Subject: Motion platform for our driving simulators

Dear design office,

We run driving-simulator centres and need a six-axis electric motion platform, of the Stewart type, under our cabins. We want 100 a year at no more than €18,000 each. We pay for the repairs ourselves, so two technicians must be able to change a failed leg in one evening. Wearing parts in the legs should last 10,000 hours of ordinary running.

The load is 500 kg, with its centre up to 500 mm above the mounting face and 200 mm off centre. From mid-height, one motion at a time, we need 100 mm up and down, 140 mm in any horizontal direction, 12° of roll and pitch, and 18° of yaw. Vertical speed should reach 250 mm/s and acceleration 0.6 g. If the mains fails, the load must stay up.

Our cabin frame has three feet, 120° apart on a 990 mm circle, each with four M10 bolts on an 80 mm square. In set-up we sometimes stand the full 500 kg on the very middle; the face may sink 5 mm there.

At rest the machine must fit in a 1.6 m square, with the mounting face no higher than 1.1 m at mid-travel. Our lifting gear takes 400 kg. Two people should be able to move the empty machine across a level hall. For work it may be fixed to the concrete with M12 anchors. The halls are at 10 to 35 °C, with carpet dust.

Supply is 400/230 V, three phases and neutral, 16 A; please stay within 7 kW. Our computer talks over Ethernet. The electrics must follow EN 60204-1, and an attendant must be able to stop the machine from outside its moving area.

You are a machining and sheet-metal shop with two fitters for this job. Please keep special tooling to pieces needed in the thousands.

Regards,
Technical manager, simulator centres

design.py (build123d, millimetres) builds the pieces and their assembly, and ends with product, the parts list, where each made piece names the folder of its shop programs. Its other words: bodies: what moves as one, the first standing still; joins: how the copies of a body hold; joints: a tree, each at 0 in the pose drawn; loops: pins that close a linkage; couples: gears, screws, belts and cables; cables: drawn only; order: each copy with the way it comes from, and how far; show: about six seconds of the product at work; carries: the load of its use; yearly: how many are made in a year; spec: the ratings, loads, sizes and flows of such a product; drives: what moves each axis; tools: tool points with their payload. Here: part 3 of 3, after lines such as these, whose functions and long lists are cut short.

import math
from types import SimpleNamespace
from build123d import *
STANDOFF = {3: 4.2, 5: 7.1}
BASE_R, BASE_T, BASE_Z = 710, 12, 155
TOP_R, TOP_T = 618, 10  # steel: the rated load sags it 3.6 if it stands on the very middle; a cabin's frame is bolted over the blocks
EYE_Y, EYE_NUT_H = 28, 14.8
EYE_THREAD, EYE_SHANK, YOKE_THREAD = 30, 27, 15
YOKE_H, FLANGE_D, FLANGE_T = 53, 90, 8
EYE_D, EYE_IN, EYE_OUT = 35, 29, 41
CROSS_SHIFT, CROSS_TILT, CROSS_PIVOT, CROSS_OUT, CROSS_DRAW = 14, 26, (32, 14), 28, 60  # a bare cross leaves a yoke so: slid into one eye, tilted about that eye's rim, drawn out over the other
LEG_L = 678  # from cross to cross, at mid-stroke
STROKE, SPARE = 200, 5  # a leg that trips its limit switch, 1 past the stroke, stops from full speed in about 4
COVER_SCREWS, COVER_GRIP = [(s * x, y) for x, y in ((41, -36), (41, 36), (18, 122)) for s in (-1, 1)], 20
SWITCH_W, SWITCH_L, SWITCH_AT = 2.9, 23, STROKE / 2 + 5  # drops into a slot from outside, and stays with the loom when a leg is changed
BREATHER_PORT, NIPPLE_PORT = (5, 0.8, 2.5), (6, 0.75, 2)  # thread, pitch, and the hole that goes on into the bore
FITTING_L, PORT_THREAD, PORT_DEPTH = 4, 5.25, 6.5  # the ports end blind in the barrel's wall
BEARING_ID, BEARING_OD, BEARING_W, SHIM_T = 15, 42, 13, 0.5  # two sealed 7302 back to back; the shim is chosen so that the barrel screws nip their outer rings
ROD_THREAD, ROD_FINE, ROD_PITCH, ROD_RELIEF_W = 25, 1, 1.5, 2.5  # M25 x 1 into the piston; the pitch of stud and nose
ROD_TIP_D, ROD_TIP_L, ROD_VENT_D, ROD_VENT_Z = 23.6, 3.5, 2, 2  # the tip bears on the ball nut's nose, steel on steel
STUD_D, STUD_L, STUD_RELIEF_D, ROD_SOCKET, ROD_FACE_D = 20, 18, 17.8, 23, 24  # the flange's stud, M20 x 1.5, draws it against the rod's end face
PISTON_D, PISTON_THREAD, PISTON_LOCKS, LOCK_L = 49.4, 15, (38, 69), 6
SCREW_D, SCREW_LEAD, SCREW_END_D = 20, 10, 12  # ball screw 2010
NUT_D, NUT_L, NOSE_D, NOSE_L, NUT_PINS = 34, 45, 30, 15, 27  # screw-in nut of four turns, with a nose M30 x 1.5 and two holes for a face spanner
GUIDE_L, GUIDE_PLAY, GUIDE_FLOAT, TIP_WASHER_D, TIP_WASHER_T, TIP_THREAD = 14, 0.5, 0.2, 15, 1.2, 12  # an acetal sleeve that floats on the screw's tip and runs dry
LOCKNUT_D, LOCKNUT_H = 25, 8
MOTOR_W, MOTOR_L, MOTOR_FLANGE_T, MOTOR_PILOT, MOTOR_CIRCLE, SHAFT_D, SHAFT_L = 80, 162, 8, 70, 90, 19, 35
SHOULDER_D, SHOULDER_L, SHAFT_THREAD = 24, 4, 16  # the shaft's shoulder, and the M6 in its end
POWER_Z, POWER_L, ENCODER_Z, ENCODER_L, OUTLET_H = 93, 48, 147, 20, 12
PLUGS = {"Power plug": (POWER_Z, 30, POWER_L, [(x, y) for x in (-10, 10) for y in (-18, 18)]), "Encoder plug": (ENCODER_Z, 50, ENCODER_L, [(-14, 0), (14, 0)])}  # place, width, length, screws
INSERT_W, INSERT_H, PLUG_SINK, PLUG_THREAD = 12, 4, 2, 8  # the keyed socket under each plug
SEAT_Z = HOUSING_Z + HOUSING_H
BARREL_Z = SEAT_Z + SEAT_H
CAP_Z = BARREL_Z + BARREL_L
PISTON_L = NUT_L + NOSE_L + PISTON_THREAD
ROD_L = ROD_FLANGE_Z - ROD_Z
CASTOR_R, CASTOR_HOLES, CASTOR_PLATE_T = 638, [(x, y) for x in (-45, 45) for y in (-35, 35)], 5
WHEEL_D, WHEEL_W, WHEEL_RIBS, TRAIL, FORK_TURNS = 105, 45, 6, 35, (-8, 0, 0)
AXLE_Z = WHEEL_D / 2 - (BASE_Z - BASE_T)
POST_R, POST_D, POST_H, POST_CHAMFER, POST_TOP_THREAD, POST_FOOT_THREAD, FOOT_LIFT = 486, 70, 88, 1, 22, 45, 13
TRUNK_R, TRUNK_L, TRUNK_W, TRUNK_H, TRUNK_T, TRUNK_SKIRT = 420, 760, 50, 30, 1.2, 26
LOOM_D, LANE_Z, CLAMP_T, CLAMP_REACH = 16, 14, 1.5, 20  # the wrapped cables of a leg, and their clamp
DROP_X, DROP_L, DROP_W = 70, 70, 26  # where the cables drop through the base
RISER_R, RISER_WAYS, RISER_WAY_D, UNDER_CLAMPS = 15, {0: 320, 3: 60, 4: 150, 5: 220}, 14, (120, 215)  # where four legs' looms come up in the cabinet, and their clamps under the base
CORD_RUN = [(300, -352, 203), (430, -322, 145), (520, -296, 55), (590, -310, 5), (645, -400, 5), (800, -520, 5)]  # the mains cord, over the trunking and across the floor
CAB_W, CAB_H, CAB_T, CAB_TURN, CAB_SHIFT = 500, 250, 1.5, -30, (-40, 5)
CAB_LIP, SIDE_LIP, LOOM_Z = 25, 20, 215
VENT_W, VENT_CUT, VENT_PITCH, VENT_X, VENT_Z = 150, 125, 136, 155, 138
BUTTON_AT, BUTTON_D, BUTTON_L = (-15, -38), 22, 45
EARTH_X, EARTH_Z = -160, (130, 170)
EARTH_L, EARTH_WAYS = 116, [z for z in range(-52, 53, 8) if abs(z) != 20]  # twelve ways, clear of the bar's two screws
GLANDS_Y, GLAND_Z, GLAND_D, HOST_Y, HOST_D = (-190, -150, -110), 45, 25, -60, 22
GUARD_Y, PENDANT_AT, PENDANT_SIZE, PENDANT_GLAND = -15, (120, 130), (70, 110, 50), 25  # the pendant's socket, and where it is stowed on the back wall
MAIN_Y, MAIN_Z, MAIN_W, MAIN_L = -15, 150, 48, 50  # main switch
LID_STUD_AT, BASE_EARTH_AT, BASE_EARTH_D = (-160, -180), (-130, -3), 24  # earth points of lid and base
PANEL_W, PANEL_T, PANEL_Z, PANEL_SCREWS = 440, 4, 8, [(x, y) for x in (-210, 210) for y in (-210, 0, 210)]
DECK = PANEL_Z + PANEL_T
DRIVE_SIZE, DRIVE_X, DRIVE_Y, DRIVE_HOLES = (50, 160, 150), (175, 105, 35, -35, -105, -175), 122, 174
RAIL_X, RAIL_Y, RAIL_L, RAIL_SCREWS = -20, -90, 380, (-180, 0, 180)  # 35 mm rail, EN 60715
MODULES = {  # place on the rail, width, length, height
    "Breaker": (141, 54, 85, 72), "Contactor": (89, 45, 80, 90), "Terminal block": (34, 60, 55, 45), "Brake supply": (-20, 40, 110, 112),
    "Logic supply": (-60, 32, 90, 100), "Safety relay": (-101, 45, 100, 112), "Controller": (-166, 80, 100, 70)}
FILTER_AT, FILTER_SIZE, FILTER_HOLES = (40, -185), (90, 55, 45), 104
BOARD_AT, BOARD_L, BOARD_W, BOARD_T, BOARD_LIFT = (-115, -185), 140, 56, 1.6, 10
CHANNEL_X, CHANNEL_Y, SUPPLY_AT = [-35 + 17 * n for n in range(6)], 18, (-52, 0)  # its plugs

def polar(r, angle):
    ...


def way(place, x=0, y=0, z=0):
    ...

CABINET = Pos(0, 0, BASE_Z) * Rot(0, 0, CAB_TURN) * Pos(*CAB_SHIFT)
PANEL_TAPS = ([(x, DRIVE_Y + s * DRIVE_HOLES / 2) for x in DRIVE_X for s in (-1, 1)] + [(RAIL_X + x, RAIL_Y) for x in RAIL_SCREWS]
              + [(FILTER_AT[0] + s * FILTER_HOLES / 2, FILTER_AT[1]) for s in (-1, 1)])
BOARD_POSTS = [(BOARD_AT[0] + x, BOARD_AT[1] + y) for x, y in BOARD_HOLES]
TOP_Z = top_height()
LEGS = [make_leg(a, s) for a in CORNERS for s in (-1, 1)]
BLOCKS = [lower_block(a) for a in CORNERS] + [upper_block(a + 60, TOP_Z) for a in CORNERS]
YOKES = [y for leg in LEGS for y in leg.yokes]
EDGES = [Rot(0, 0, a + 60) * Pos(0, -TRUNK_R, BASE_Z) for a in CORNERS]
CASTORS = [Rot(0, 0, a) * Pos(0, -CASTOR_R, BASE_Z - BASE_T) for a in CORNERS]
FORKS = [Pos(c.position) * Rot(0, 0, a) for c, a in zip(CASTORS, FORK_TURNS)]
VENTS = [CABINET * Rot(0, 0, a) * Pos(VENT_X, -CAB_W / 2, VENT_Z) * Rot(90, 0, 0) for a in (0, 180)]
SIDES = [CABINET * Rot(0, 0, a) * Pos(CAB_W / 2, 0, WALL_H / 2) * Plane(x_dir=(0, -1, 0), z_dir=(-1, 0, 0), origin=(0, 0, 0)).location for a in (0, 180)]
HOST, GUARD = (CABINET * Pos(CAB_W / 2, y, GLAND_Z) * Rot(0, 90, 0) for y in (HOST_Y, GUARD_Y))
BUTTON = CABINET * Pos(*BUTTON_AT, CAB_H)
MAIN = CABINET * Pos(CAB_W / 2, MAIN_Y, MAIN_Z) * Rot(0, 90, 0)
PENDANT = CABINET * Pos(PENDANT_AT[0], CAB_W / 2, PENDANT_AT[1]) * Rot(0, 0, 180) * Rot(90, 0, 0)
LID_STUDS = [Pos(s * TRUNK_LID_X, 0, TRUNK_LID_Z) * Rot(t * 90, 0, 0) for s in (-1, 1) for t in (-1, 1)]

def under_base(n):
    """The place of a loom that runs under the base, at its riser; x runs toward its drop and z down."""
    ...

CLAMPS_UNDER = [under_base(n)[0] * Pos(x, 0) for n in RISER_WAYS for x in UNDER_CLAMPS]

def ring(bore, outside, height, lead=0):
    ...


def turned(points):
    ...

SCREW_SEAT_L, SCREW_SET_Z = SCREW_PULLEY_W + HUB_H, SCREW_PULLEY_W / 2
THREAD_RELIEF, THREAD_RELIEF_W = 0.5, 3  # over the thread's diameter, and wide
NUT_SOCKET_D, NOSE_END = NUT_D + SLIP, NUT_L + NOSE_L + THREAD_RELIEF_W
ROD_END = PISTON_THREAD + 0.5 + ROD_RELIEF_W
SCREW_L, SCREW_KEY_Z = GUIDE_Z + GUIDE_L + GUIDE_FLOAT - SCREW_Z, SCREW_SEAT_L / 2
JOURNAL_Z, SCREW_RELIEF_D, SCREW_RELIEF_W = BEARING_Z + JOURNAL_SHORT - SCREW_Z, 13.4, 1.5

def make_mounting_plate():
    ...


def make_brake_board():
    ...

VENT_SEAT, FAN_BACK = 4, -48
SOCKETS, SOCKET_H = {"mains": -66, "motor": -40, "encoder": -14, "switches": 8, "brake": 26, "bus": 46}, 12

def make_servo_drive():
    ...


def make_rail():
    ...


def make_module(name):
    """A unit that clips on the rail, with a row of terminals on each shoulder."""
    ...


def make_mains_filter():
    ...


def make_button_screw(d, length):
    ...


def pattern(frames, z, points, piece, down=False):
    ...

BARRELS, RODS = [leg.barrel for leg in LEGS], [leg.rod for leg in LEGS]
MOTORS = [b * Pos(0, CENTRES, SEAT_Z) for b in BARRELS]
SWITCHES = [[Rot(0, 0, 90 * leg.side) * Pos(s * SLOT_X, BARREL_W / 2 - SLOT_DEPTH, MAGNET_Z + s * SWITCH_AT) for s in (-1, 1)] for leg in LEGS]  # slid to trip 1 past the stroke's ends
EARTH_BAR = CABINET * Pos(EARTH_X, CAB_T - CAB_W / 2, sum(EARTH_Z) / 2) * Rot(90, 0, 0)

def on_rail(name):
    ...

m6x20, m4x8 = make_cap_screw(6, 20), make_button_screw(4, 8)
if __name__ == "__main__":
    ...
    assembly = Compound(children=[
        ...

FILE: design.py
        *pattern([CABINET], 0, PANEL_SCREWS, turned(ring(5, STANDOFF[5], PANEL_Z))),  # Panel standoff
        CABINET * Pos(0, 0, PANEL_Z) * make_mounting_plate(),  # Mounting plate-1
        *pattern([CABINET], DECK, PANEL_SCREWS, make_button_screw(5, 10)),  # Panel screw
        *pattern([CABINET], DECK, [(x, DRIVE_Y) for x in DRIVE_X], make_servo_drive()),  # Servo drive
        CABINET * Pos(RAIL_X, RAIL_Y, DECK) * make_rail(),  # Rail-1
        CABINET * Pos(*FILTER_AT, DECK) * make_mains_filter(),  # Mains filter-1
        *[CABINET * Pos(x, y, DECK + foot) * m4x8 for (x, y), foot in zip(PANEL_TAPS, [3] * 12 + [1] * 3 + [1.5] * 2)],  # Unit screw
        on_rail("Breaker") * make_module("Breaker"),  # Breaker-1
        on_rail("Contactor") * make_module("Contactor"),  # Contactor-1
        on_rail("Terminal block") * make_module("Terminal block"),  # Terminal block-1
        on_rail("Brake supply") * make_module("Brake supply"),  # Brake supply-1
        on_rail("Logic supply") * make_module("Logic supply"),  # Logic supply-1
        on_rail("Safety relay") * make_module("Safety relay"),  # Safety relay-1
        on_rail("Controller") * make_module("Controller"),  # Controller-1
        *pattern([CABINET], PANEL_Z, BOARD_POSTS, turned(ring(3, STANDOFF[3], BOARD_LIFT))),  # Board standoff
        CABINET * Pos(*BOARD_AT, PANEL_Z + BOARD_LIFT) * make_brake_board(),  # Brake board-1
        *pattern([CABINET], PANEL_Z + BOARD_LIFT + BOARD_T, BOARD_POSTS, make_button_screw(3, 6)),  # Board screw
    ])


# ---- The product
def names(piece, first, count=1):
    return [f"{piece}-{first + k + 1}" for k in range(count)]


def of(n, **pieces):
    """The copies of the nth set (a leg, a yoke, a block): piece=how many each set has."""
    return [copy for piece, count in pieces.items() for copy in names(piece.replace("_", " "), n * count, count)]


def made(material, finish, **more):
    return {"material": material, "finish": finish, **more}


def bought(name, finish, material, grams, **more):
    return {"bought": name, "finish": finish, "material": material, "grams": grams, **more}


def thread(male, d, pitch, start, end):
    return {"male": male, "d": d, "pitch": pitch, "from": [0, 0, start], "to": [0, 0, end]}


ALU, GREY, PALE, BLACK, STEEL = "aluminium 6061-T6", "#b4b7b9 paint", "#dcdbd6 paint", "#1b1b1d anodised aluminium", "zinc steel"

MADE = {
    "Base plate": made("mild steel S235", GREY),
    "Top plate": made("mild steel S235", GREY),
    "Corner block": made(ALU, BLACK),
    "Foot post": made("free-cutting steel 11SMnPb30", "chrome", threads=[thread(False, 16, 2, 0, POST_FOOT_THREAD), thread(False, 12, 1.75, POST_H, POST_H - POST_TOP_THREAD)]),
    "Trunk channel": made("stainless steel 304", "stainless steel"),
    "Trunk lid": made("stainless steel 304", "stainless steel"),
    "Yoke": made("steel C45", "blackened steel"),
    "Belt cover": made(ALU, BLACK),
    "Belt housing": made(ALU, BLACK),
    "Bearing seat": made(ALU, BLACK),
    "Barrel": made("aluminium 6063-T6", "aluminium"),
    "Thrust collar": made("steel C45", "steel"),
    "Buffer": made("TPU", "#c98a2b plastic"),
    "Cap buffer": made("TPU", "#c98a2b plastic"),
    "Front cap": made(ALU, BLACK),
    "Tip guide": made("acetal (POM)", "white plastic"),
    "Piston": made(ALU, "aluminium", threads=[thread(False, ROD_THREAD, ROD_FINE, PISTON_L, NOSE_END), thread(False, NOSE_D, ROD_PITCH, NUT_L, NUT_L + NOSE_L)]),
    "Rod": made("steel C45", "chrome", threads=[thread(True, ROD_THREAD, ROD_FINE, ROD_TIP_L, ROD_END - ROD_RELIEF_W), thread(False, STUD_D, ROD_PITCH, ROD_L, ROD_L - ROD_SOCKET + THREAD_RELIEF_W)]),
    "Rod flange": made("steel C45", "blackened steel", threads=[thread(True, STUD_D, ROD_PITCH, -STUD_L, -ROD_RELIEF_W)]),
    "Motor pulley": made("aluminium 7075-T6", "aluminium"),
    "Pulley spacer": made("aluminium 7075-T6", "aluminium"),
    "Pulley washer": made("steel C45", "blackened steel"),
    "Screw pulley": made("aluminium 7075-T6", "aluminium"),
    "Cabinet shell": made("steel DC01", PALE),
    "Gland side": made("steel DC01", PALE),
    "Cabinet side": made("steel DC01", PALE),
    "Cabinet lid": made("steel DC01", PALE),
    "Mounting plate": made("mild steel S235", STEEL),
    "Brake board": made("FR4", "green plastic"),
}
STANDARD = {
    "Block screw": "ISO4762 M8x25", "Block dowel": "ISO2338 8x20", "Castor bolt": "ISO4017 M8x16", "Post screw": "ISO10642 M12x30", "Foot nut": "ISO4035 M16", "Eye nut": "ISO4032 M16",
    "Channel screw": "ISO7380 M5x10", "Trunk screw": "ISO7380 M3x6", "Yoke screw": "ISO4762 M6x20", "Cover screw": "ISO4762 M6x30",
    "Case dowel": "ISO2338 5x16", "Barrel screw": "ISO4762 M6x55", "Cap screw": "ISO4762 M6x20", "Tip screw": "ISO4762 M5x10",
    "Loom screw": "ISO7380 M5x10", "Plug screw": "ISO7380 M3x16", "Motor screw": "ISO4762 M6x25", "Motor nut": "ISO7040 M6", "Shaft screw": "ISO7380 M6x16",
    "Pulley set screw": "ISO4026 M4x12", "Cabinet screw": "ISO4762 M6x12", "Lid nut": "CLINCH M4", "Lid screw": "ISO7380 M4x8", "Vent screw": "ISO7380 M4x12",
    "Vent nut": "ISO4032 M4", "Earth screw": "ISO7380 M4x8", "Panel standoff": "STANDOFF M5x8", "Panel screw": "ISO7380 M5x10", "Unit screw": "ISO7380 M4x8",
    "Board standoff": "STANDOFF M3x10", "Board screw": "ISO7380 M3x6", "Lid stud": "STUD M4x12", "Earth nut": "ISO4032 M4", "Base earth screw": "ISO4762 M6x10"}
CASTOR = "swivel castor 105 x 45 with brake, nylon wheel, 350 kg"
SERVO = "AC servo motor 80 mm 230 V 1000 W 3.18 N m 3000 rpm (6000 at most), rotor 1.4 kg cm2, with 24 V brake of 3.8 N m and 17 bit absolute encoder"
BALL_SCREW = "ball screw 2010 C7 with screw-in nut 34 x 60 of four turns, Ca 16.9 kN, C0a 21 kN, ends machined"
BEARING = "angular contact ball bearing 7302-2RS 15 x 42 x 13, C 13 kN, sealed and greased for life, for pairing"
STOP = "emergency stop button 22 mm, two NC contacts 24 V 6 A, turn to release"
EDGING = "rubber edge channel for 13 mm, cut to length"
CLAMP, HANDLE = "cable clamp for 16 mm with screw tab", "red and yellow handle for a 22 mm main switch, for a padlock"
FAN, OUTLET = "filter fan 150, 24 V 6 W, 100 m3/h", "outlet filter 150"
BOUGHT = {
    "Lifting eye": bought("eye bolt M16", STEEL, "steel", 290, threads=[thread(True, 16, 2, EYE_NUT_H, -EYE_SHANK)]),
    "Castor plate": bought(CASTOR, STEEL, "steel", 560),
    "Castor fork": bought(CASTOR, STEEL, "steel", 800),
    "Castor wheel": bought(CASTOR, "#e6e2d3 plastic", "PA6", 330),
    "Levelling foot": bought("levelling foot 50, M16 x 50", "chrome", "steel", 300, threads=[thread(True, 16, 2, 25, 76)]),
    "Trunk nut": {"bought": "CLINCH M3", "finish": "stainless steel", "material": "hardened stainless steel"},  # precipitation hardened, for stainless sheet to 90 HRB
    "Cross": bought("universal joint cross for 24 x 74.5 kit, case hardened and ground", "blackened steel", "steel", 190),
    "Needle cup": bought("needle bearing cup 24 x 14 x 16 with lip seal", "blackened steel", "steel", 35),
    "Circlip": bought("circlip DIN 472 24 x 1.2", "blackened steel", "spring steel", 1.5, flexible=True),
    "Bearing outer ring": bought(BEARING, "steel", "bearing steel", 55),
    "Bearing inner ring": bought(BEARING, "steel", "bearing steel", 27),
    "Shaft seal": bought("lip seal 22 x 30 x 4", "black rubber", "rubber NBR", 2),
    "Wiper": bought("snap-in rod wiper 25 x 33 x 4/7", "black rubber", "rubber NBR", 2),
    "Guide bush": bought("graphite-plugged bronze bush 25 x 30 x 20", "bronze", "bronze", 32),
    "Tip washer": bought("large washer ISO 7093 M5, 5.3 x 15 x 1.2", STEEL, "steel", 1.5),
    "O-ring": {"bought": "ORING 46x2", "material": "rubber NBR"},
    "Locknut": bought("precision locknut M15 x 1 with brass locking pads", "blackened steel", "steel", 18, threads=[thread(False, BEARING_ID, 1, 0, LOCKNUT_H)]),
    "Bearing shim": bought("shim ring 34 x 41, from a set of 0.3 to 0.8", "steel", "steel", 1),
    "Grease nipple": bought("flush grease nipple DIN 3405 M6 x 0.75, short thread", "brass", "brass", 2, threads=[thread(True, *NIPPLE_PORT[:2], 0, -FITTING_L)]),
    "Breather": bought("flat sintered breather M5", "brass", "brass", 2, threads=[thread(True, *BREATHER_PORT[:2], 0, -FITTING_L)]),
    "Limit switch": bought("drop-in magnetic limit switch for 4 mm C-slot, 24 V NC, with clamp screw and two-core cable", "black plastic", "PA6", 3),
    "Ball screw": bought(BALL_SCREW, "steel", "hardened steel", 770, threads=[thread(True, BEARING_ID, 1, SCREW_SEAT_L, JOURNAL_Z - SCREW_RELIEF_W), thread(False, 5, 0.8, SCREW_L, SCREW_L - TIP_THREAD)]),
    "Ball nut": bought(BALL_SCREW, "steel", "hardened steel", 240, threads=[thread(True, NOSE_D, ROD_PITCH, NUT_L + NOSE_L, NUT_L + ROD_RELIEF_W)]),
    "Rod set screw": bought("set screw M5 x 6 with a brass tip", "blackened steel", "steel", 1, threads=[thread(True, 5, 0.8, 0, -LOCK_L)]),
    "Guide strip": bought("PTFE guide strip 5.6 x 1.55, cut to length", "#6b5a40 plastic", "PTFE", 3.5, flexible=True),
    "Magnet strip": bought("rubber magnet strip 6 x 1.5, cut to length", "black rubber", "rubber", 5),
    "Motor": bought(SERVO, "#1b1b1d paint", "steel", 3400, threads=[
        {"male": False, "d": 3, "pitch": 0.5, "from": [x, MOTOR_W / 2, z - y], "to": [x, MOTOR_W / 2 - PLUG_THREAD, z - y]} for z, *_, screws in PLUGS.values() for x, y in screws]),
    "Power plug": bought("keyed motor plug, six poles, 250 V 9 A, on its lead", "black plastic", "PA6 V0", 20),
    "Encoder plug": bought("keyed encoder plug, seven poles, screened, on its lead", "black plastic", "PA6 V0", 12),
    "Motor shaft": bought(SERVO, "steel", "steel", 215, threads=[thread(False, 6, 1, -SHAFT_L, SHAFT_THREAD - SHAFT_L)]),
    "Cable tie": bought("cable tie 3.6 x 370", "black plastic", "PA6", 2, flexible=True),
    "Cable clamp": bought(CLAMP, "black plastic", "PA6", 2),
    "Loom clamp": bought(CLAMP, "black plastic", "PA6", 2),
    "Motor key": bought("parallel key DIN 6885 A 6 x 6 x 20", "steel", "steel", 5),
    "Screw key": bought("parallel key DIN 6885 A 4 x 4 x 18", "steel", "steel", 2),
    "Belt": bought("high-torque toothed belt HTD 350-5M-15, 2 kW on 22 teeth at 3000 rpm", "black rubber", "rubber", 20),
    "Legend plate": bought("legend plate for a 22 mm button", "stainless steel", "aluminium", 10),
    "Stop button": bought(STOP, "chrome", "zinc", 70, threads=[thread(True, BUTTON_D, 1, 0, -14)]),
    "Stop head": bought(STOP, "#d0202a plastic", "PA6", 12),
    "Panel nut": bought("panel nut M22 x 1", STEEL, "brass", 8, threads=[thread(False, BUTTON_D, 1, 0, 5)]),
    "Filter fan": bought(FAN, "#d6d6d2 plastic", "ABS V0", 420),
    "Fan mat": bought(FAN, "white felt", "felt", 4),
    "Outlet filter": bought(OUTLET, "#d6d6d2 plastic", "ABS V0", 160),
    "Outlet mat": bought(OUTLET, "white felt", "felt", 4),
    "Gland": bought("cable gland M25 x 1.5 with strain relief and an insert to suit its cables", "black plastic", "PA6", 22, threads=[thread(True, GLAND_D, 1.5, 0, -10)]),
    "Gland nut": bought("gland locknut M25 x 1.5", "black plastic", "PA6", 4, threads=[thread(False, GLAND_D, 1.5, 0, 6)]),
    "Host socket": bought("RJ45 panel socket M22", "black plastic", "PA6", 20, threads=[thread(True, HOST_D, 1, 0, -14)]),
    "Guard socket": bought("M12 panel socket, eight poles, in an M22 housing, 24 V 2 A", "black plastic", "PA6", 20, threads=[thread(True, HOST_D, 1, 0, -14)]),
    "Pendant": bought("pendant with emergency stop (two NC contacts) and reset button, 24 V, magnet back, on a spiral lead of 5 m", "#e6c619 plastic", "ABS V0", 350),
    "Main switch": bought("main switch, four poles, 400 V 25 A, with a lug for a notched 22 mm hole", "#55585c plastic", "PA6 V0", 130, threads=[thread(True, BUTTON_D, 1, 7, -CAB_T)]),
    "Switch front": bought(HANDLE, "#e6c619 plastic", "PA6 V0", 20, threads=[thread(False, BUTTON_D, 1, 0, 8)]),
    "Switch knob": bought(HANDLE, "#d0202a plastic", "PA6 V0", 10),
    "Window edging": bought("rubber edge channel for 2.5 mm, cut to length", "black rubber", "rubber EPDM", 6),
    "Drop edging": bought(EDGING, "black rubber", "rubber EPDM", 6),
    "Riser edging": bought("slit membrane grommet 56 for 13 mm, four ways", "black rubber", "rubber EPDM", 12),
    "Earth bar": bought("earth terminal bar, 12 ways, 6 mm2", "brass", "brass", 100, threads=[
        {"male": False, "d": 4, "pitch": 0.7, "from": [0, z - sum(EARTH_Z) / 2, 0], "to": [0, z - sum(EARTH_Z) / 2, -10]} for z in EARTH_Z]),
    "Servo drive": bought("servo drive 230 V 1000 W, 6 A, 18 A peak, CANopen, STO, 24 V logic input, with braking resistor", "#3a3d42 plastic", "aluminium", 1300),
    "Rail": bought("top hat rail 35 x 7.5, EN 60715", STEEL, "steel", 130),
    "Mains filter": bought("mains filter, three phases and neutral, 400 V 25 A", STEEL, "steel", 450),
    "Breaker": bought("circuit breaker, three poles, 400 V C16, rail clip", "#e8e8e4 plastic", "PA6 V0", 340),
    "Contactor": bought("contactor, three poles, 400 V 32 A, with mirror contact, coil 24 V, rail clip", "#55585c plastic", "PA6 V0", 480),
    "Terminal block": bought("distribution terminal block L1, L2, L3, N, PE, 400 V 40 A, rail clip", "#9a9c9e plastic", "PA6 V0", 160),
    "Brake supply": bought("power supply 230 V to 24 V 5 A 120 W, rail clip", "aluminium", "aluminium", 600),
    "Logic supply": bought("power supply 230 V to 24 V 3.2 A 75 W, rail clip", "aluminium", "aluminium", 480),
    "Safety relay": bought("safety relay, two channels, 24 V, monitored reset, two instant and three delayed contacts 6 A, rail clip", "#e6c619 plastic", "PA6 V0", 350),
    "Controller": bought("six axis motion controller 24 V 8 W, Ethernet and CANopen, rail clip", "#2c2e31 plastic", "aluminium", 450),
}

bodies, joints, loops, couples, drives = {"base": ["Base plate-1"]}, [], [], [], []
bodies["platform"] = ["Top plate-1", *[c for n in (3, 4, 5) for c in of(n, Corner_block=1, Block_screw=4, Block_dowel=2)]]
joins = [[dowel, f"Corner block-{n + 1}", "press"] for n in range(6) for dowel in of(n, Block_dowel=2)]
joins += [[cup, f"Yoke-{n + 1}", "press"] for n in range(24) for cup in of(n, Needle_cup=2)]
joins += [[clip, f"Yoke-{n + 1}", "snap"] for n in range(24) for clip in of(n, Circlip=2)]
joins += [[nut, f"Trunk channel-{n + 1}", "press"] for n in range(3) for nut in of(n, Trunk_nut=4)]
joins += [[side, "Cabinet shell-1", "weld"] for side in ("Gland side-1", "Cabinet side-1")]  # spot welds, and a short seam in each corner
joins += [[c, "Cabinet shell-1", "press"] for c in of(0, Lid_nut=6, Panel_standoff=6)] + [[c, "Mounting plate-1", "press"] for c in of(0, Board_standoff=4)]
joins += [["Lid stud-1", "Cabinet lid-1", "press"], ["Pendant-1", "Cabinet shell-1", "magnet"]]
joins += [[f"{name}-1", "Rail-1", "clamp"] for name in MODULES]


def yoke_set(n):
    return of(n, Yoke=1, Yoke_screw=6, Needle_cup=2, Circlip=2)


def hinge(name, on, moves, place, axis, **more):
    return {"name": name, "type": "hinge", "on": on, "moves": moves, "at": list(place.position), "axis": list(way(place, **{axis: 1})), **more}


# The legs bend their joints by 33 degrees a pin at most, at any mix of strokes. A rod turns with its nut, by 21 degrees at most, and so also changes its leg's
# length by 0.6, which the controller makes up for; here slide and turn are independent
# Duty: the rated load over the whole range, its centre 500 above the plate and 200 out at most; the controller holds the platform to 0.7 g. In the worst pose a leg then needs
# 3.5 kN at rest, and 9.2 kN moving, with the inertia of rotor and screw (370 kg). Its brake holds 5.2 kN without the help of friction.
SWING, SPIN = [-35, 35], [-45, 45]
for n, leg in enumerate(LEGS):
    k = n + 1
    cross, barrel, rod, top_cross, screw, rotor = (f"{body} {k}" for body in ("lower cross", "barrel", "rod", "upper cross", "screw", "rotor"))
    bodies[cross], bodies[top_cross] = ([c] for c in of(n, Cross=2))
    bodies[barrel] = yoke_set(4 * n + 1) + names("O-ring", 2 * n, 2) + of(
        n, Belt_cover=1, Cover_screw=6, Case_dowel=2, Belt_housing=1, Barrel_screw=4, Bearing_seat=1, Bearing_outer_ring=2, Bearing_shim=1, Shaft_seal=1, Barrel=1, Breather=2, Grease_nipple=1,
        Limit_switch=2, Buffer=1, Cap_buffer=1, Front_cap=1, Cap_screw=4, Guide_bush=1, Wiper=1, Motor=1, Motor_screw=4, Motor_nut=4, Power_plug=1, Encoder_plug=1, Plug_screw=6, Cable_tie=2, Belt=1)
    bodies[rod] = of(n, Rod=1, Ball_nut=1, Piston=1, Guide_strip=2, Magnet_strip=1, Rod_set_screw=2, Rod_flange=1) + yoke_set(4 * n + 2)
    bodies[screw] = of(n, Ball_screw=1, Thrust_collar=1, Bearing_inner_ring=2, Locknut=1, Tip_guide=1, Tip_washer=1, Tip_screw=1, Screw_key=1, Screw_pulley=1, Pulley_set_screw=1)
    bodies[rotor] = of(n, Motor_shaft=1, Motor_key=1, Motor_pulley=1, Pulley_spacer=1, Pulley_washer=1, Shaft_screw=1)
    bodies["platform"] += yoke_set(4 * n + 3)
    joints += [
        hinge(f"lower swing {k}", "base", cross, leg.yokes[0], "x", range=SWING),
        hinge(f"lower tilt {k}", cross, barrel, leg.yokes[1], "x", range=SWING),
        {**hinge(f"leg {k}", barrel, rod, leg.barrel * Pos(0, 0, CAP_Z), "z"), "type": "turn-slide", "range": {"slide": [-STROKE / 2, STROKE / 2], "turn": SPIN}},
        hinge(f"upper tilt {k}", rod, top_cross, leg.yokes[2], "x", range=SWING),
        hinge(f"screw {k}", barrel, screw, leg.barrel * Pos(0, 0, SEAT_Z), "z"),
        hinge(f"motor {k}", barrel, rotor, MOTORS[n], "z")]
    if n == 0:
        joints.append(hinge("upper swing 1", top_cross, "platform", leg.yokes[3], "x", range=SWING))
    else:
        loops += [{"between": [top_cross, "platform"], "at": list((leg.yokes[3] * Pos(x, 0)).position), "axis": list(way(leg.yokes[3], x=1))} for x in (-EYE_IN, EYE_IN)]  # one in each cup
    couples += [
        {"follows": f"screw {k}", "drive": f"leg {k}.slide", "ratio": -360 / SCREW_LEAD, "between": of(n, Ball_screw=1, Ball_nut=1), "unit": True},
        {"follows": f"motor {k}", "drive": f"screw {k}", "between": of(n, Motor_pulley=1, Screw_pulley=1), "belt": f"Belt-{k}"}]
    # 3.18 N m (9.55 at peak) through the belt, 22 to 48, and a 10 mm lead at 85%; full speed is 3270 rpm, where the motor's 1000 W still give 3400 N
    drives.append({"joint": f"leg {k}.slide", "by": of(n, Motor=1, Motor_shaft=1), "rated": 3700, "peak": 11100, "speed": 250, "brake": True})
    joins += [[c, f"Belt housing-{k}", "press"] for c in of(n, Case_dowel=2)] + [[c, f"Barrel-{k}", "clamp"] for c in of(n, Limit_switch=2)]
    joins += [[f"Shaft seal-{k}", f"Bearing seat-{k}", "press"], [f"Buffer-{k}", f"Bearing seat-{k}", "press"]]
    joins += [[f"Guide bush-{k}", f"Front cap-{k}", "press"], [f"Wiper-{k}", f"Front cap-{k}", "snap"], [f"Cap buffer-{k}", f"Front cap-{k}", "snap"]]
    joins += [[c, f"Motor-{k}", "tie"] for c in of(n, Cable_tie=2)]

# Parked on its castors. They and the feet only bear the machine itself, for moving, storing and setting up: until it is anchored, nothing goes on the top plate (220 kg on a corner
# would lift a foot), and the controller allows a tenth of full speed. For work it is lifted by its eyes, castors and foot posts are unscrewed, and the base is set on 30 of
# non-shrink grout under each block, which leaves room for the looms. The eyes come out, and three M12 anchors round each block draw it down with 10 kN each. The hardest case is
# a stop by the brakes on loss of mains, 1.4 g: a corner then lifts with 12 kN against 30, and the base is pushed with 9 kN against 29 of friction.
for n, fork in enumerate(FORKS):
    k = n + 1
    bodies[f"fork {k}"], bodies[f"wheel {k}"] = of(n, Castor_fork=1), of(n, Castor_wheel=1)
    joints += [hinge(f"swivel {k}", "base", f"fork {k}", fork, "z"), hinge(f"wheel {k}", f"fork {k}", f"wheel {k}", fork * Pos(0, -TRAIL, AXLE_Z), "x")]
bodies["stop head"] = ["Stop head-1"]
joints.append({"name": "stop button", "type": "slide", "on": "base", "moves": "stop head", "at": list(BUTTON.position), "axis": [0, 0, 1], "range": [-5, 0], "holds_by": ["Stop head-1", "Stop button-1"]})
bodies["switch knob"] = ["Switch knob-1"]
joints.append(hinge("main switch", "base", "switch knob", MAIN, "z", range=[-90, 0], holds_by=["Switch knob-1", "Switch front-1"]))


def put(copies, place=Pos(), travel=40, x=0, y=0, z=0, **more):
    """One step: the copies come from the direction x, y or z of a place."""
    return {"put": list(copies), "from": list(way(place, x, y, z)), "travel": travel, **more}


def along(copies, *moves):
    return {"put": list(copies), "path": [list(move) for move in moves]}


def first(*copies):
    return {"put": list(copies)}


def group(name, *steps):
    return {"group": name, "steps": list(steps)}


def wound(copies, how="wound"):
    return [{"put": [c], "in_place": how} for c in copies]


def bolt_yoke(n):
    return [put(of(n, Yoke=1), YOKES[n], z=1), put(of(n, Yoke_screw=6), YOKES[n], 90, z=1)]


def press_cups(n):
    """Cups and circlips of one yoke; each comes in from the side that is clear of the next leg."""
    clear = way(LEGS[n // 4].barrel, y=1) + way(LEGS[n // 4].yokes[1], y=-1 if n % 4 < 2 else 1)
    reach = way(YOKES[n], y=math.copysign(120, way(YOKES[n], y=1).dot(clear)))
    return [along([c], way(YOKES[n], x=22 * side), reach) for piece in ("Needle cup", "Circlip") for c, side in zip(names(piece, 2 * n, 2), (-1, 1))]


def threaded(copy, n, yoke_moves):
    """A bare cross and yoke n part so: a slide along their pin, written as a wide swing; a tilt, written as a screw of hardly any lead; then straight away."""
    pin, normal = way(YOKES[n], x=1), way(LEGS[n // 4].crosses[n % 4 // 2], z=1)
    place = Plane(YOKES[n].position, pin, normal * math.copysign(1, normal.dot(way(YOKES[n], z=1)))).location
    sign, swing, creep = -1 if yoke_moves else 1, 0.1, 0.05
    pivot = place * Pos(CROSS_PIVOT[0] - CROSS_SHIFT * yoke_moves, 0, CROSS_PIVOT[1])
    out = way(place * Rot(0, CROSS_OUT - CROSS_TILT * yoke_moves, 0), x=-sign * CROSS_DRAW)
    return {**along([copy], way(place, y=sign * creep), out, way(place, z=sign * 2 * YOKE_H)), "lead": 360 * creep / CROSS_TILT, "at": list(pivot.position),
            "turn": {"at": list((place * Pos(0, 0, -CROSS_SHIFT / math.radians(swing))).position), "axis": list(way(place, y=sign)), "angle": swing}}


def joint_steps(n, fixed, swinging, carrier):
    """On the bench the cross goes into the fixed yoke, and the swinging yoke on its carrier; each yoke is bolted while a straight driver still reaches its screws."""
    fixed, swinging, cross = 4 * n + fixed, 4 * n + swinging, f"Cross-{2 * n + 1 + fixed // 2}"
    return [group(f"joint {fixed + 1}", first(f"Yoke-{fixed + 1}"), threaded(cross, fixed, False), *press_cups(fixed)),
            put([f"@joint {fixed + 1}"], YOKES[fixed], z=1), put(of(fixed, Yoke_screw=6), YOKES[fixed], 90, z=1),
            group(f"carrier {swinging + 1}", first(f"{carrier}-{n + 1}"), *bolt_yoke(swinging)), threaded(f"@carrier {swinging + 1}", swinging, True), *press_cups(swinging)]


def cylinder_steps(n):
    b, r, k = LEGS[n].barrel, LEGS[n].rod, n + 1
    outer, inner, orings = of(n, Bearing_outer_ring=2), of(n, Bearing_inner_ring=2), names("O-ring", 2 * n, 2)
    return [
        first(*of(n, Ball_screw=1, Ball_nut=1)), put(of(n, Tip_guide=1), b, z=1), put(of(n, Tip_washer=1), b, z=1), put(of(n, Tip_screw=1), b, z=1),
        put(of(n, Piston=1), b, 220, z=1), put(of(n, Rod=1), b, 150, z=1), put(of(n, Rod_set_screw=2), r, 20, x=1), *wound(of(n, Guide_strip=2, Magnet_strip=1)),
        put(of(n, Thrust_collar=1), b, 70, z=-1),
        group(f"seat {k}", first(f"Bearing seat-{k}"), put(of(n, Shaft_seal=1), b, z=-1), put(of(n, Bearing_shim=1), b, z=-1), put([outer[1], inner[1]], b, z=-1), put([outer[0], inner[0]], b, z=-1),
              put(orings[:1], b, z=1), put(of(n, Buffer=1), b, z=1)),
        put([f"@seat {k}"], b, 100, z=-1), put(of(n, Locknut=1), b, z=-1),
        put(of(n, Barrel=1), b, 500, z=1), put(of(n, Breather=2), b, 20, x=1), put(of(n, Grease_nipple=1), b, 20, y=-1),
        group(f"cap {k}", first(f"Front cap-{k}"), put(of(n, Guide_bush=1), b, 60, z=1), put(of(n, Wiper=1), b, z=1), put(orings[1:], b, z=-1), put(of(n, Cap_buffer=1), b, z=-1)),
        put([f"@cap {k}"], b, 220, z=1), put(of(n, Cap_screw=4), b, z=1),
        put(of(n, Belt_housing=1), b, 50, z=-1), put(of(n, Barrel_screw=4), b, 70, z=-1), put(of(n, Case_dowel=2), b, z=-1),
        put(of(n, Screw_key=1), b, 10, x=1), put(of(n, Screw_pulley=1), b, z=-1), put(of(n, Pulley_set_screw=1), b, 20, x=1),
        group(f"motor {k}", first(*of(n, Motor=1, Motor_shaft=1)), put(of(n, Motor_key=1), b, 10, x=1), put(of(n, Pulley_spacer=1), b, z=-1), put(of(n, Motor_pulley=1), b, z=-1)),
        put([f"@motor {k}"], b, 50, z=1), put(of(n, Motor_nut=4), b, z=-1), put(of(n, Motor_screw=4), b, 180, z=1),
        put(of(n, Belt=1), b, z=-1), put(of(n, Pulley_washer=1), b, z=-1), put(of(n, Shaft_screw=1), b, z=-1)]  # the belt slides on slack, and the motor is then drawn out in its slots


def block_steps(n):
    return [group(f"block {n + 1}", first(f"Corner block-{n + 1}"), put(of(n, Block_dowel=2), BLOCKS[n], z=-1)),
            put([f"@block {n + 1}"], BLOCKS[n], z=1), put(of(n, Block_screw=4), BLOCKS[n], 100, z=1)]


def vent_steps(n, *vent):
    return [put(vent, VENTS[n], 60, z=1), put(of(n, Vent_screw=4), VENTS[n], 20, z=1), along(of(n, Vent_nut=4), way(VENTS[n], z=-75), way(VENTS[n], x=-25), (0, 0, CAB_H))]


# Every screw of the legs, joints and blocks goes in with medium-strength threadlocker. So do the threads of nut, piston, rod and flange, against the screw's peak torque of 18 N m:
# the nut is drawn against the piston's shoulder and the rod against the nut's nose with 50 N m, and both are locked by set screws; the rod goes on the flange's stud with 80 N m
# The looms are laid, with their plugs and limit switches, before trunking and cabinet are shut; a leg is later changed without opening either.
order = [first("Base plate-1")]
for n in range(3):
    order += [put(of(n, Castor_plate=1, Castor_fork=1, Castor_wheel=1), z=-1),
              *[along([c], (0, 0, -16.3), way(CASTORS[n], 2 * x, 2 * y)) for c, (x, y) in zip(of(n, Castor_bolt=4), CASTOR_HOLES)],
              put(of(n, Foot_post=1), z=-1), put(of(n, Post_screw=1), z=1),
              group(f"foot {n + 1}", first(f"Levelling foot-{n + 1}"), put(of(n, Foot_nut=1), travel=50, z=1)), put([f"@foot {n + 1}"], z=-1),
              *block_steps(n), group(f"eye {n + 1}", first(f"Lifting eye-{n + 1}"), put(of(n, Eye_nut=1), travel=50, z=-1)), put([f"@eye {n + 1}"], z=1),
              group(f"channel {n + 1}", first(f"Trunk channel-{n + 1}"), *[put([c], EDGES[n] * p, 10, z=-1) for c, p in zip(of(n, Trunk_nut=4), LID_STUDS)]),
              put([f"@channel {n + 1}"], z=1), put(of(n, Cable_clamp=2), z=1), put(of(n, Channel_screw=3), z=1),
              *wound(of(n - 1, Drop_edging=2) if n else []), put(of(n, Trunk_lid=1), z=1), *wound(of(n, Window_edging=1)),
              *[put([c], EDGES[n] * p, 10, z=1) for c, p in zip(of(n, Trunk_screw=4), LID_STUDS)]]
order += [
    put(of(0, Loom_clamp=len(CLAMPS_UNDER)), z=-1), put(of(0, Loom_screw=len(CLAMPS_UNDER)), z=-1),
    group("cabinet", first("Cabinet shell-1"), along(of(0, Lid_nut=6), (0, 0, -10), way(CABINET, x=CAB_W)), put(of(0, Panel_standoff=6), travel=15, z=-1),
          put(["Gland side-1"], SIDES[0], z=-1), put(["Cabinet side-1"], SIDES[1], z=-1),
          put(of(0, Gland=3, Host_socket=1, Guard_socket=1), HOST, z=1), put([*of(0, Gland_nut=3), *names("Panel nut", 1, 2)], HOST, 28, z=-1),
          along(["Earth bar-1"], way(EARTH_BAR, z=-40), (0, 0, CAB_H)), put(of(0, Earth_screw=2), EARTH_BAR, 20, z=1)),
    put(["@cabinet"], z=1), put(of(0, Cabinet_screw=4, Base_earth_screw=1), travel=CAB_H, z=1), *wound(["Riser edging-1"]), *vent_steps(1, "Outlet filter-1", "Outlet mat-1"),
    group("panel", first("Mounting plate-1"), put(of(0, Board_standoff=4), z=-1), put(of(0, Servo_drive=6, Rail=1, Mains_filter=1), z=1), put(of(0, Unit_screw=17), z=1),
          *[put([f"{name}-1"], CABINET, RAIL_L + 20, x=-1) for name in MODULES], put(["Brake board-1"], z=1), put(of(0, Board_screw=4), z=1)),
    put(["@panel"], travel=CAB_H, z=1), put(of(0, Panel_screw=6), travel=CAB_H, z=1),
    *vent_steps(0, "Filter fan-1", "Fan mat-1"), along(["Main switch-1"], way(MAIN, z=-35), (0, 0, CAB_H)), put(["Switch front-1", "Switch knob-1"], MAIN, 20, z=1),
    group("lid", first("Cabinet lid-1"), put(["Lid stud-1"], z=1), put(["Earth nut-1"], z=-1), put(["Legend plate-1"], z=1), put(["Stop button-1", "Stop head-1"], travel=70, z=1), put(["Panel nut-1"], travel=60, z=-1)),
    put(["@lid"], travel=70, z=1), put(of(0, Lid_screw=6), z=1), put(["Pendant-1"], PENDANT, 20, z=1)]
top_steps = [first("Top plate-1"), *[step for n in (3, 4, 5) for step in block_steps(n)]]
for n in range(6):  # a swinging yoke's two cups go in with a C-frame press that bears on its other eye, before any leg stands on the joint
    order += joint_steps(n, 0, 1, "Belt cover")
    top_steps += joint_steps(n, 3, 2, "Rod flange")
for n, b in enumerate(BARRELS):  # a finished cylinder is set on its belt cover, and comes off again by the cover's six screws
    order += [group(f"cylinder {n + 1}", *cylinder_steps(n)), put([f"@cylinder {n + 1}"], b, z=1),
              *[along([c], way(b, z=-45), way(b, y=math.copysign(200, y))) for c, (_, y) in zip(of(n, Cover_screw=6), COVER_SCREWS)],
              put(of(n, Limit_switch=2), b, 10, x=-LEGS[n].side), put(of(n, Power_plug=1, Encoder_plug=1), b, 20, y=1), put(of(n, Plug_screw=6), b, 20, y=1), *wound(of(n, Cable_tie=2), "tied")]
# The top is lowered on a hoist over the rods, which are run in; each is then run out and screwed on its flange's stud by its flats
run_in = {c: list(way(b, z=-STUD_L - 2)) for n, b in enumerate(BARRELS) for c in of(n, Rod=1, Ball_nut=1, Piston=1, Guide_strip=2, Magnet_strip=1, Rod_set_screw=2)}
order += [group("top", *top_steps), put(["@top"], travel=200, z=1, aside=run_in)]


def cable(d, finish, *corners):
    """Straight runs between (body, point) corners, with bends of three diameters or more; at a corner that names a sheath, it bends as that does."""
    runs = [q[1] - p[1] for p, q in zip(corners, corners[1:])]
    through = [[*corners[0][:2], runs[0]]]
    for (body, p, *sheaths), a, b in zip(corners[1:], runs, runs[1:]):
        thickest = max([d, *sheaths])
        cut = min(max(3.2 * thickest * math.tan(math.radians(a.get_angle(b)) / 2), 2 * thickest), 0.49 * a.length, 0.49 * b.length)
        through += [[body, p - a.normalized() * cut, a], [body, p + b.normalized() * cut, b]]
    through.append([*corners[-1][:2], runs[-1]])
    return {"d": d, "finish": finish, "through": [[body, list(p), list(heading.normalized())] for body, p, heading in through]}


def sheathed(d, corners):
    return [(*corner, d) for corner in corners]


def at(body, place, *points):
    return [(body, (place * Pos(*p)).position) for p in points]


def inside(*points):
    return at("base", CABINET, *points)


def jumper(d, finish, a, b, height):
    """A lead in the cabinet, from one terminal up, across and down to another."""
    return cable(d, finish, *inside(a, (*a[:2], height), (*b[:2], height), b))


def terminal(name, end, x=0):
    place, _, length, height = MODULES[name]
    return place + x, RAIL_Y + end * (length / 2 - 8), DECK + height - 14


def socket(n, name, x=0):
    return DRIVE_X[n - 1] + x, DRIVE_Y + SOCKETS[name], DECK + DRIVE_SIZE[2] + SOCKET_H


def board_plug(x, y):
    return BOARD_AT[0] + x, BOARD_AT[1] + y, PANEL_Z + BOARD_LIFT + BOARD_T + 1


def loop_down(n):
    """The slack from a leg's belt case into the mouth of the trunking: 260 long, where the leg's widest swing needs 230."""
    leg, end = LEGS[n], -LEGS[n].side * TRUNK_L / 2
    out = -leg.side
    return (at(f"barrel {n + 1}", leg.barrel, (out * 68, 114, SEAT_Z + 4))
            + at("base", leg.edge, (end, -90, 70), (end + out * 50, -60, 16), (end + out * 30, 0, LANE_Z), (end - out * 30, 0, LANE_Z)))


def to_drive(n, lane, name, x=0):
    """Down the loop, along the trunking and into the cabinet, to the leg's drive."""
    leg, plug = LEGS[n], socket(n, name, x)
    if leg.glanded:
        y = GLANDS_Y[n]
        run = at("base", leg.edge, *[(y + CAB_SHIFT[1], across, z) for across, z in ((0, LANE_Z), (65, LANE_Z), (135, GLAND_Z))]) + inside((205, y, GLAND_Z), (205, y, LOOM_Z))
    else:
        spot, low = polar(RISER_R, RISER_WAYS[n]), TRUNK_T - BASE_T - LANE_Z
        run = at("base", leg.edge, (-leg.side * (DROP_X + 25), 0, LANE_Z), (-leg.side * (DROP_X - 20), 0, low)) + inside((*spot, low), (*spot, LOOM_Z))
    return [(body, p + way(leg.edge, lane[1], *lane), *rest) for body, p, *rest in sheathed(LOOM_D, loop_down(n)) + run] + inside((*plug[:2], LOOM_Z + lane[1]), plug)


def to_earth(way_on_bar):
    """The last run of an earth lead, square into its way of the earth bar."""
    z = sum(EARTH_Z) / 2 + EARTH_WAYS[way_on_bar]
    return inside((EARTH_X, -205, z), (EARTH_X, CAB_T + 10 - CAB_W / 2, z))


# Rails. Mains 400/230 V, three phases and neutral, 16 A: cord 5 x 2.5 mm2 (26 A) > main switch 25 A > breaker C16 > filter 25 A > contactor 32 A > terminal block > six drives, two
#   from each phase to neutral (leads 3 x 2.5 mm2). A drive takes 8 A at rated output, and a leg lifts for half of the time at most: 12 A a phase (r.m.s.), 20 A at most in the neutral,
#   and 48 A a phase for the second of a peak, which the breaker passes. The filter also feeds both supplies (1.5 A together), which have their own fuses.
#   Logic 24 V, 3.2 A: the drives' logic 1.8 A, so that they stay awake in a stop; controller 0.35 A, safety relay and contactor coil 0.4 A, fan 0.25 A.
#   Brakes 24 V, 5 A: supply > safety relay > brake board with a 4 A fuse, six brakes of 0.45 A.
# Motor n and its brake: drive n (6 A, 18 A peak), cable 4 x 0.75 + 2 x 0.5 mm2; the brake's pair and the drive's brake output go on to channel n of the brake board.
# Encoder n: its own screened cable to drive n (5 V from the drive).  Limit switches: a two-core cable each to the inputs of drive n.  Drives: one CANopen line from the controller.
# Stop: the lid's button and the pendant's, two NC channels in series, to the safety relay. Its instant contact tells the controller, the drives ramp down under power and set their
#   brakes (stop category 1); after 0.5 s its delayed contacts drop the contactor, the STO line through all six drives and the brake rail. It pulls in again only on the pendant's
#   reset button, outside the legs, and only if the contactor's mirror contact shows it open. A gate switch is looped in at the pendant's socket.  Host: RJ45 socket to the controller.
# Earth: the cord's earth core goes first to the bar on the shell; each motor, the terminal block (for the drives), the mounting plate, the lid and the base have a lead of their own.
RUBBER, WRAP, BLUE, EARTH = "black rubber", "#b9bcc0 plastic", "#2450a0 plastic", "#7fb52a plastic"
MOTOR_CABLE, CORD = 7, 12
cables = []
for n, leg in enumerate(LEGS):
    body, motor, out, face = f"barrel {n + 1}", MOTORS[n], -leg.side, MOTOR_W / 2 + 4.5
    power = at(body, motor, (0, face, POWER_Z - POWER_L / 2), (0, face, 36), (out * 56, face, 22)) + to_drive(n, (-3.2, 0), "motor")
    cables += [
        cable(MOTOR_CABLE, RUBBER, *power),
        cable(2.2, EARTH, *sheathed(MOTOR_CABLE, power[:-1]), *inside((*socket(n, "motor")[:2], LOOM_Z - 32), (EARTH_X, -150, LOOM_Z - 32)), *to_earth(6 + n)),
        cable(5, RUBBER, *at(body, motor, (-out * 20, face, ENCODER_Z - ENCODER_L / 2), (-out * 20, face, 28), (out * 52, face, 12)), *to_drive(n, (3, 1.8), "encoder")),
        cable(LOOM_D, WRAP, *loop_down(n)),
        jumper(8, RUBBER, terminal("Terminal block", 1, 9 * n - 22.5), socket(n, "mains"), LOOM_Z - 14),
        jumper(4, BLUE, socket(n, "brake"), board_plug(CHANNEL_X[n], CHANNEL_Y), LOOM_Z - 20)]
    for switch, lane in zip(SWITCHES[n], ((1.2, -3.4), (4.4, -2.4))):
        x, y, z = switch.position
        cables.append(cable(3, RUBBER, *at(body, leg.barrel, (x, y, z - SWITCH_L / 2), (x, y, BARREL_Z + 14), (out * 40, y, BARREL_Z - 2), (out * 46, 40, SEAT_Z + 14 + y / 6), (out * 48, 104, SEAT_Z + 18)),
                            *to_drive(n, lane, "switches", y / 2)))
    if not leg.glanded:
        place, length = under_base(n)
        cables.append(cable(LOOM_D, WRAP, *at("base", place, *[(x, 0, LANE_Z - TRUNK_T) for x in (40, length - 40)])))
    if n:  # from drive to drive: CANopen, STO and logic supply
        cables += [jumper(d, finish, socket(n, name, -x), socket((n + 1) % 6, name, x), LOOM_Z - 20) for d, finish, name, x in ((4, WRAP, "bus", 8), (3, BLUE, "switches", 12), (3, BLUE, "brake", 12))]
FILTER_TOP = [(FILTER_AT[0] + x, FILTER_AT[1] + y, DECK + FILTER_SIZE[2]) for x, y in ((35, 0), (-30, 15), (-30, 0), (-30, -15))]

cord = at("base", Pos(), *reversed(CORD_RUN)) + inside((330, GLANDS_Y[0], GLAND_Z), (150, GLANDS_Y[0], GLAND_Z), (150, GLANDS_Y[0], 125))  # it runs on to a 16 A plug
SWITCH_IN, SWITCH_OUT = ((CAB_W / 2 - CAB_T - MAIN_L, MAIN_Y + s * 12, MAIN_Z + s * 12) for s in (-1, 1))
cables += [
    cable(CORD, RUBBER, *cord, *inside((130, *SWITCH_IN[1:]), SWITCH_IN)),
    cable(8, RUBBER, *inside(SWITCH_OUT, (MODULES["Breaker"][0], *SWITCH_OUT[1:]), (*terminal("Breaker", -1)[:2], SWITCH_OUT[2]), terminal("Breaker", -1))),
    cable(3.5, EARTH, *sheathed(CORD, cord[:-1]), *inside((150, GLANDS_Y[0], 140), (EARTH_X + 30, GLANDS_Y[0], 140)), *to_earth(4)),
    jumper(8, RUBBER, terminal("Breaker", 1), FILTER_TOP[0], 150), jumper(8, RUBBER, FILTER_TOP[1], terminal("Contactor", -1), 130),
    jumper(8, RUBBER, terminal("Contactor", 1), terminal("Terminal block", -1), 140),
    jumper(5, RUBBER, FILTER_TOP[2], terminal("Brake supply", -1), 145), jumper(5, RUBBER, FILTER_TOP[3], terminal("Logic supply", -1), 155),
    jumper(4, BLUE, terminal("Logic supply", 1, -9), terminal("Safety relay", 1, 5), 140), jumper(4, BLUE, terminal("Logic supply", 1), terminal("Controller", 1, 27), 150),
    jumper(4, BLUE, terminal("Brake supply", 1), terminal("Safety relay", -1, 5), 160), jumper(4, BLUE, terminal("Safety relay", -1, -5), board_plug(*SUPPLY_AT), 140),
    jumper(3, BLUE, terminal("Safety relay", -1), terminal("Contactor", -1, -14), 170), jumper(3, BLUE, terminal("Safety relay", 1, -5), socket(0, "switches", -12), LOOM_Z - 20),
    jumper(3, BLUE, terminal("Contactor", 1, -14), terminal("Safety relay", 1, 14), 160), jumper(3, BLUE, terminal("Safety relay", 1, -14), terminal("Controller", 1, 18), 140),
    jumper(3, BLUE, terminal("Logic supply", 1, 4), socket(0, "brake", -12), LOOM_Z - 10),
    cable(6, RUBBER, *at("base", PENDANT, *[(0, y, PENDANT_SIZE[2] / 2) for y in (-PENDANT_SIZE[1] / 2 - PENDANT_GLAND, 20 - PENDANT_AT[1])]), *inside((300, 275, 20), (300, GUARD_Y, GLAND_Z)),
          *at("base", GUARD, (0, 0, 12))),  # its spiral is left out
    cable(4, BLUE, *inside((*BUTTON_AT, CAB_H + 2 - BUTTON_L), (*BUTTON_AT, 170), (*terminal("Safety relay", 1)[:2], 170), terminal("Safety relay", 1))),
    cable(4, BLUE, *inside((CAB_W / 2 - 25, GUARD_Y, GLAND_Z), (185, GUARD_Y, GLAND_Z), (185, GUARD_Y, 155), (*terminal("Safety relay", 1)[:2], 155), terminal("Safety relay", 1))),
    cable(3, BLUE, *inside(terminal("Logic supply", 1, 9), (*terminal("Logic supply", 1, 9)[:2], 180), (VENT_X - 55, -170, VENT_Z + 55), (VENT_X - 55, -CAB_W / 2 - FAN_BACK, VENT_Z + 55))),
    jumper(4, WRAP, terminal("Controller", 1, -9), socket(0, "bus", -8), LOOM_Z - 5),
    cable(5, WRAP, *inside((CAB_W / 2 - 25, HOST_Y, GLAND_Z), (185, HOST_Y, GLAND_Z), (185, HOST_Y, 165), (*terminal("Controller", -1)[:2], 185), terminal("Controller", -1))),
    cable(4, EARTH, *inside(terminal("Terminal block", -1, -18), (*terminal("Terminal block", -1, -18)[:2], 132), (EARTH_X + 40, -165, 132)), *to_earth(2)),
    cable(4, EARTH, *inside((*PANEL_SCREWS[0], DECK + 2.75), (*PANEL_SCREWS[0], 60), (EARTH_X - 20, -170, 100)), *to_earth(0)),
    cable(4, EARTH, *inside((*BASE_EARTH_AT, 6), (*BASE_EARTH_AT, 114), (EARTH_X, -160, 114)), *to_earth(1)),
    cable(4, EARTH, *inside((*LID_STUD_AT, CAB_H - 12), (*LID_STUD_AT, 200), (-80, -120, 190), (-100, -170, 150)), *to_earth(5))]  # with slack to lift the lid aside


def pose(seconds, shift=(0, 0, 0), turn=(0, 0, 0)):
    """The six strokes that put the platform there."""
    centre = Pos(0, 0, TOP_Z)
    move = Pos(*shift) * centre * Rot(*turn) * centre.inverse()
    return {"move": {f"leg {n + 1}.slide": round(((move * leg.yokes[3]).position - leg.barrel.position).length - LEG_L, 1) for n, leg in enumerate(LEGS)}, "seconds": seconds}


PAYLOAD = 500
product = {
    "name": "Six-axis electric motion platform",
    "yearly": 100,
    "pieces": {**{name: {"folder": name.lower().replace(" ", "_"), **piece} for name, piece in MADE.items()}, **{name: {"bought": size, "finish": STEEL} for name, size in STANDARD.items()}, **BOUGHT},
    "bodies": bodies, "joins": joins, "joints": joints, "loops": loops, "couples": couples, "drives": drives, "cables": cables, "order": order,
    "tools": [{"on": "Top plate-1", "at": [0, 0, TOP_Z + TOP_T], "payload_kg": PAYLOAD}],
    "carries": [{"on": ["Top plate-1"], "newtons": PAYLOAD * 9.81}],
    "show": [pose(0.7, shift=(0, 0, 105)), pose(1.2, shift=(0, 0, -105)), pose(0.8, turn=(13, 0, 0)), pose(0.8, turn=(0, 13, 0)), pose(0.8, turn=(0, 0, 20)),
             pose(1, shift=(130, 0, 0)), pose(1.2, shift=(0, -130, 0)), pose(0.9)],
    "spec": {"grams": 300000, "volts": 230, "watts": 7000},
}
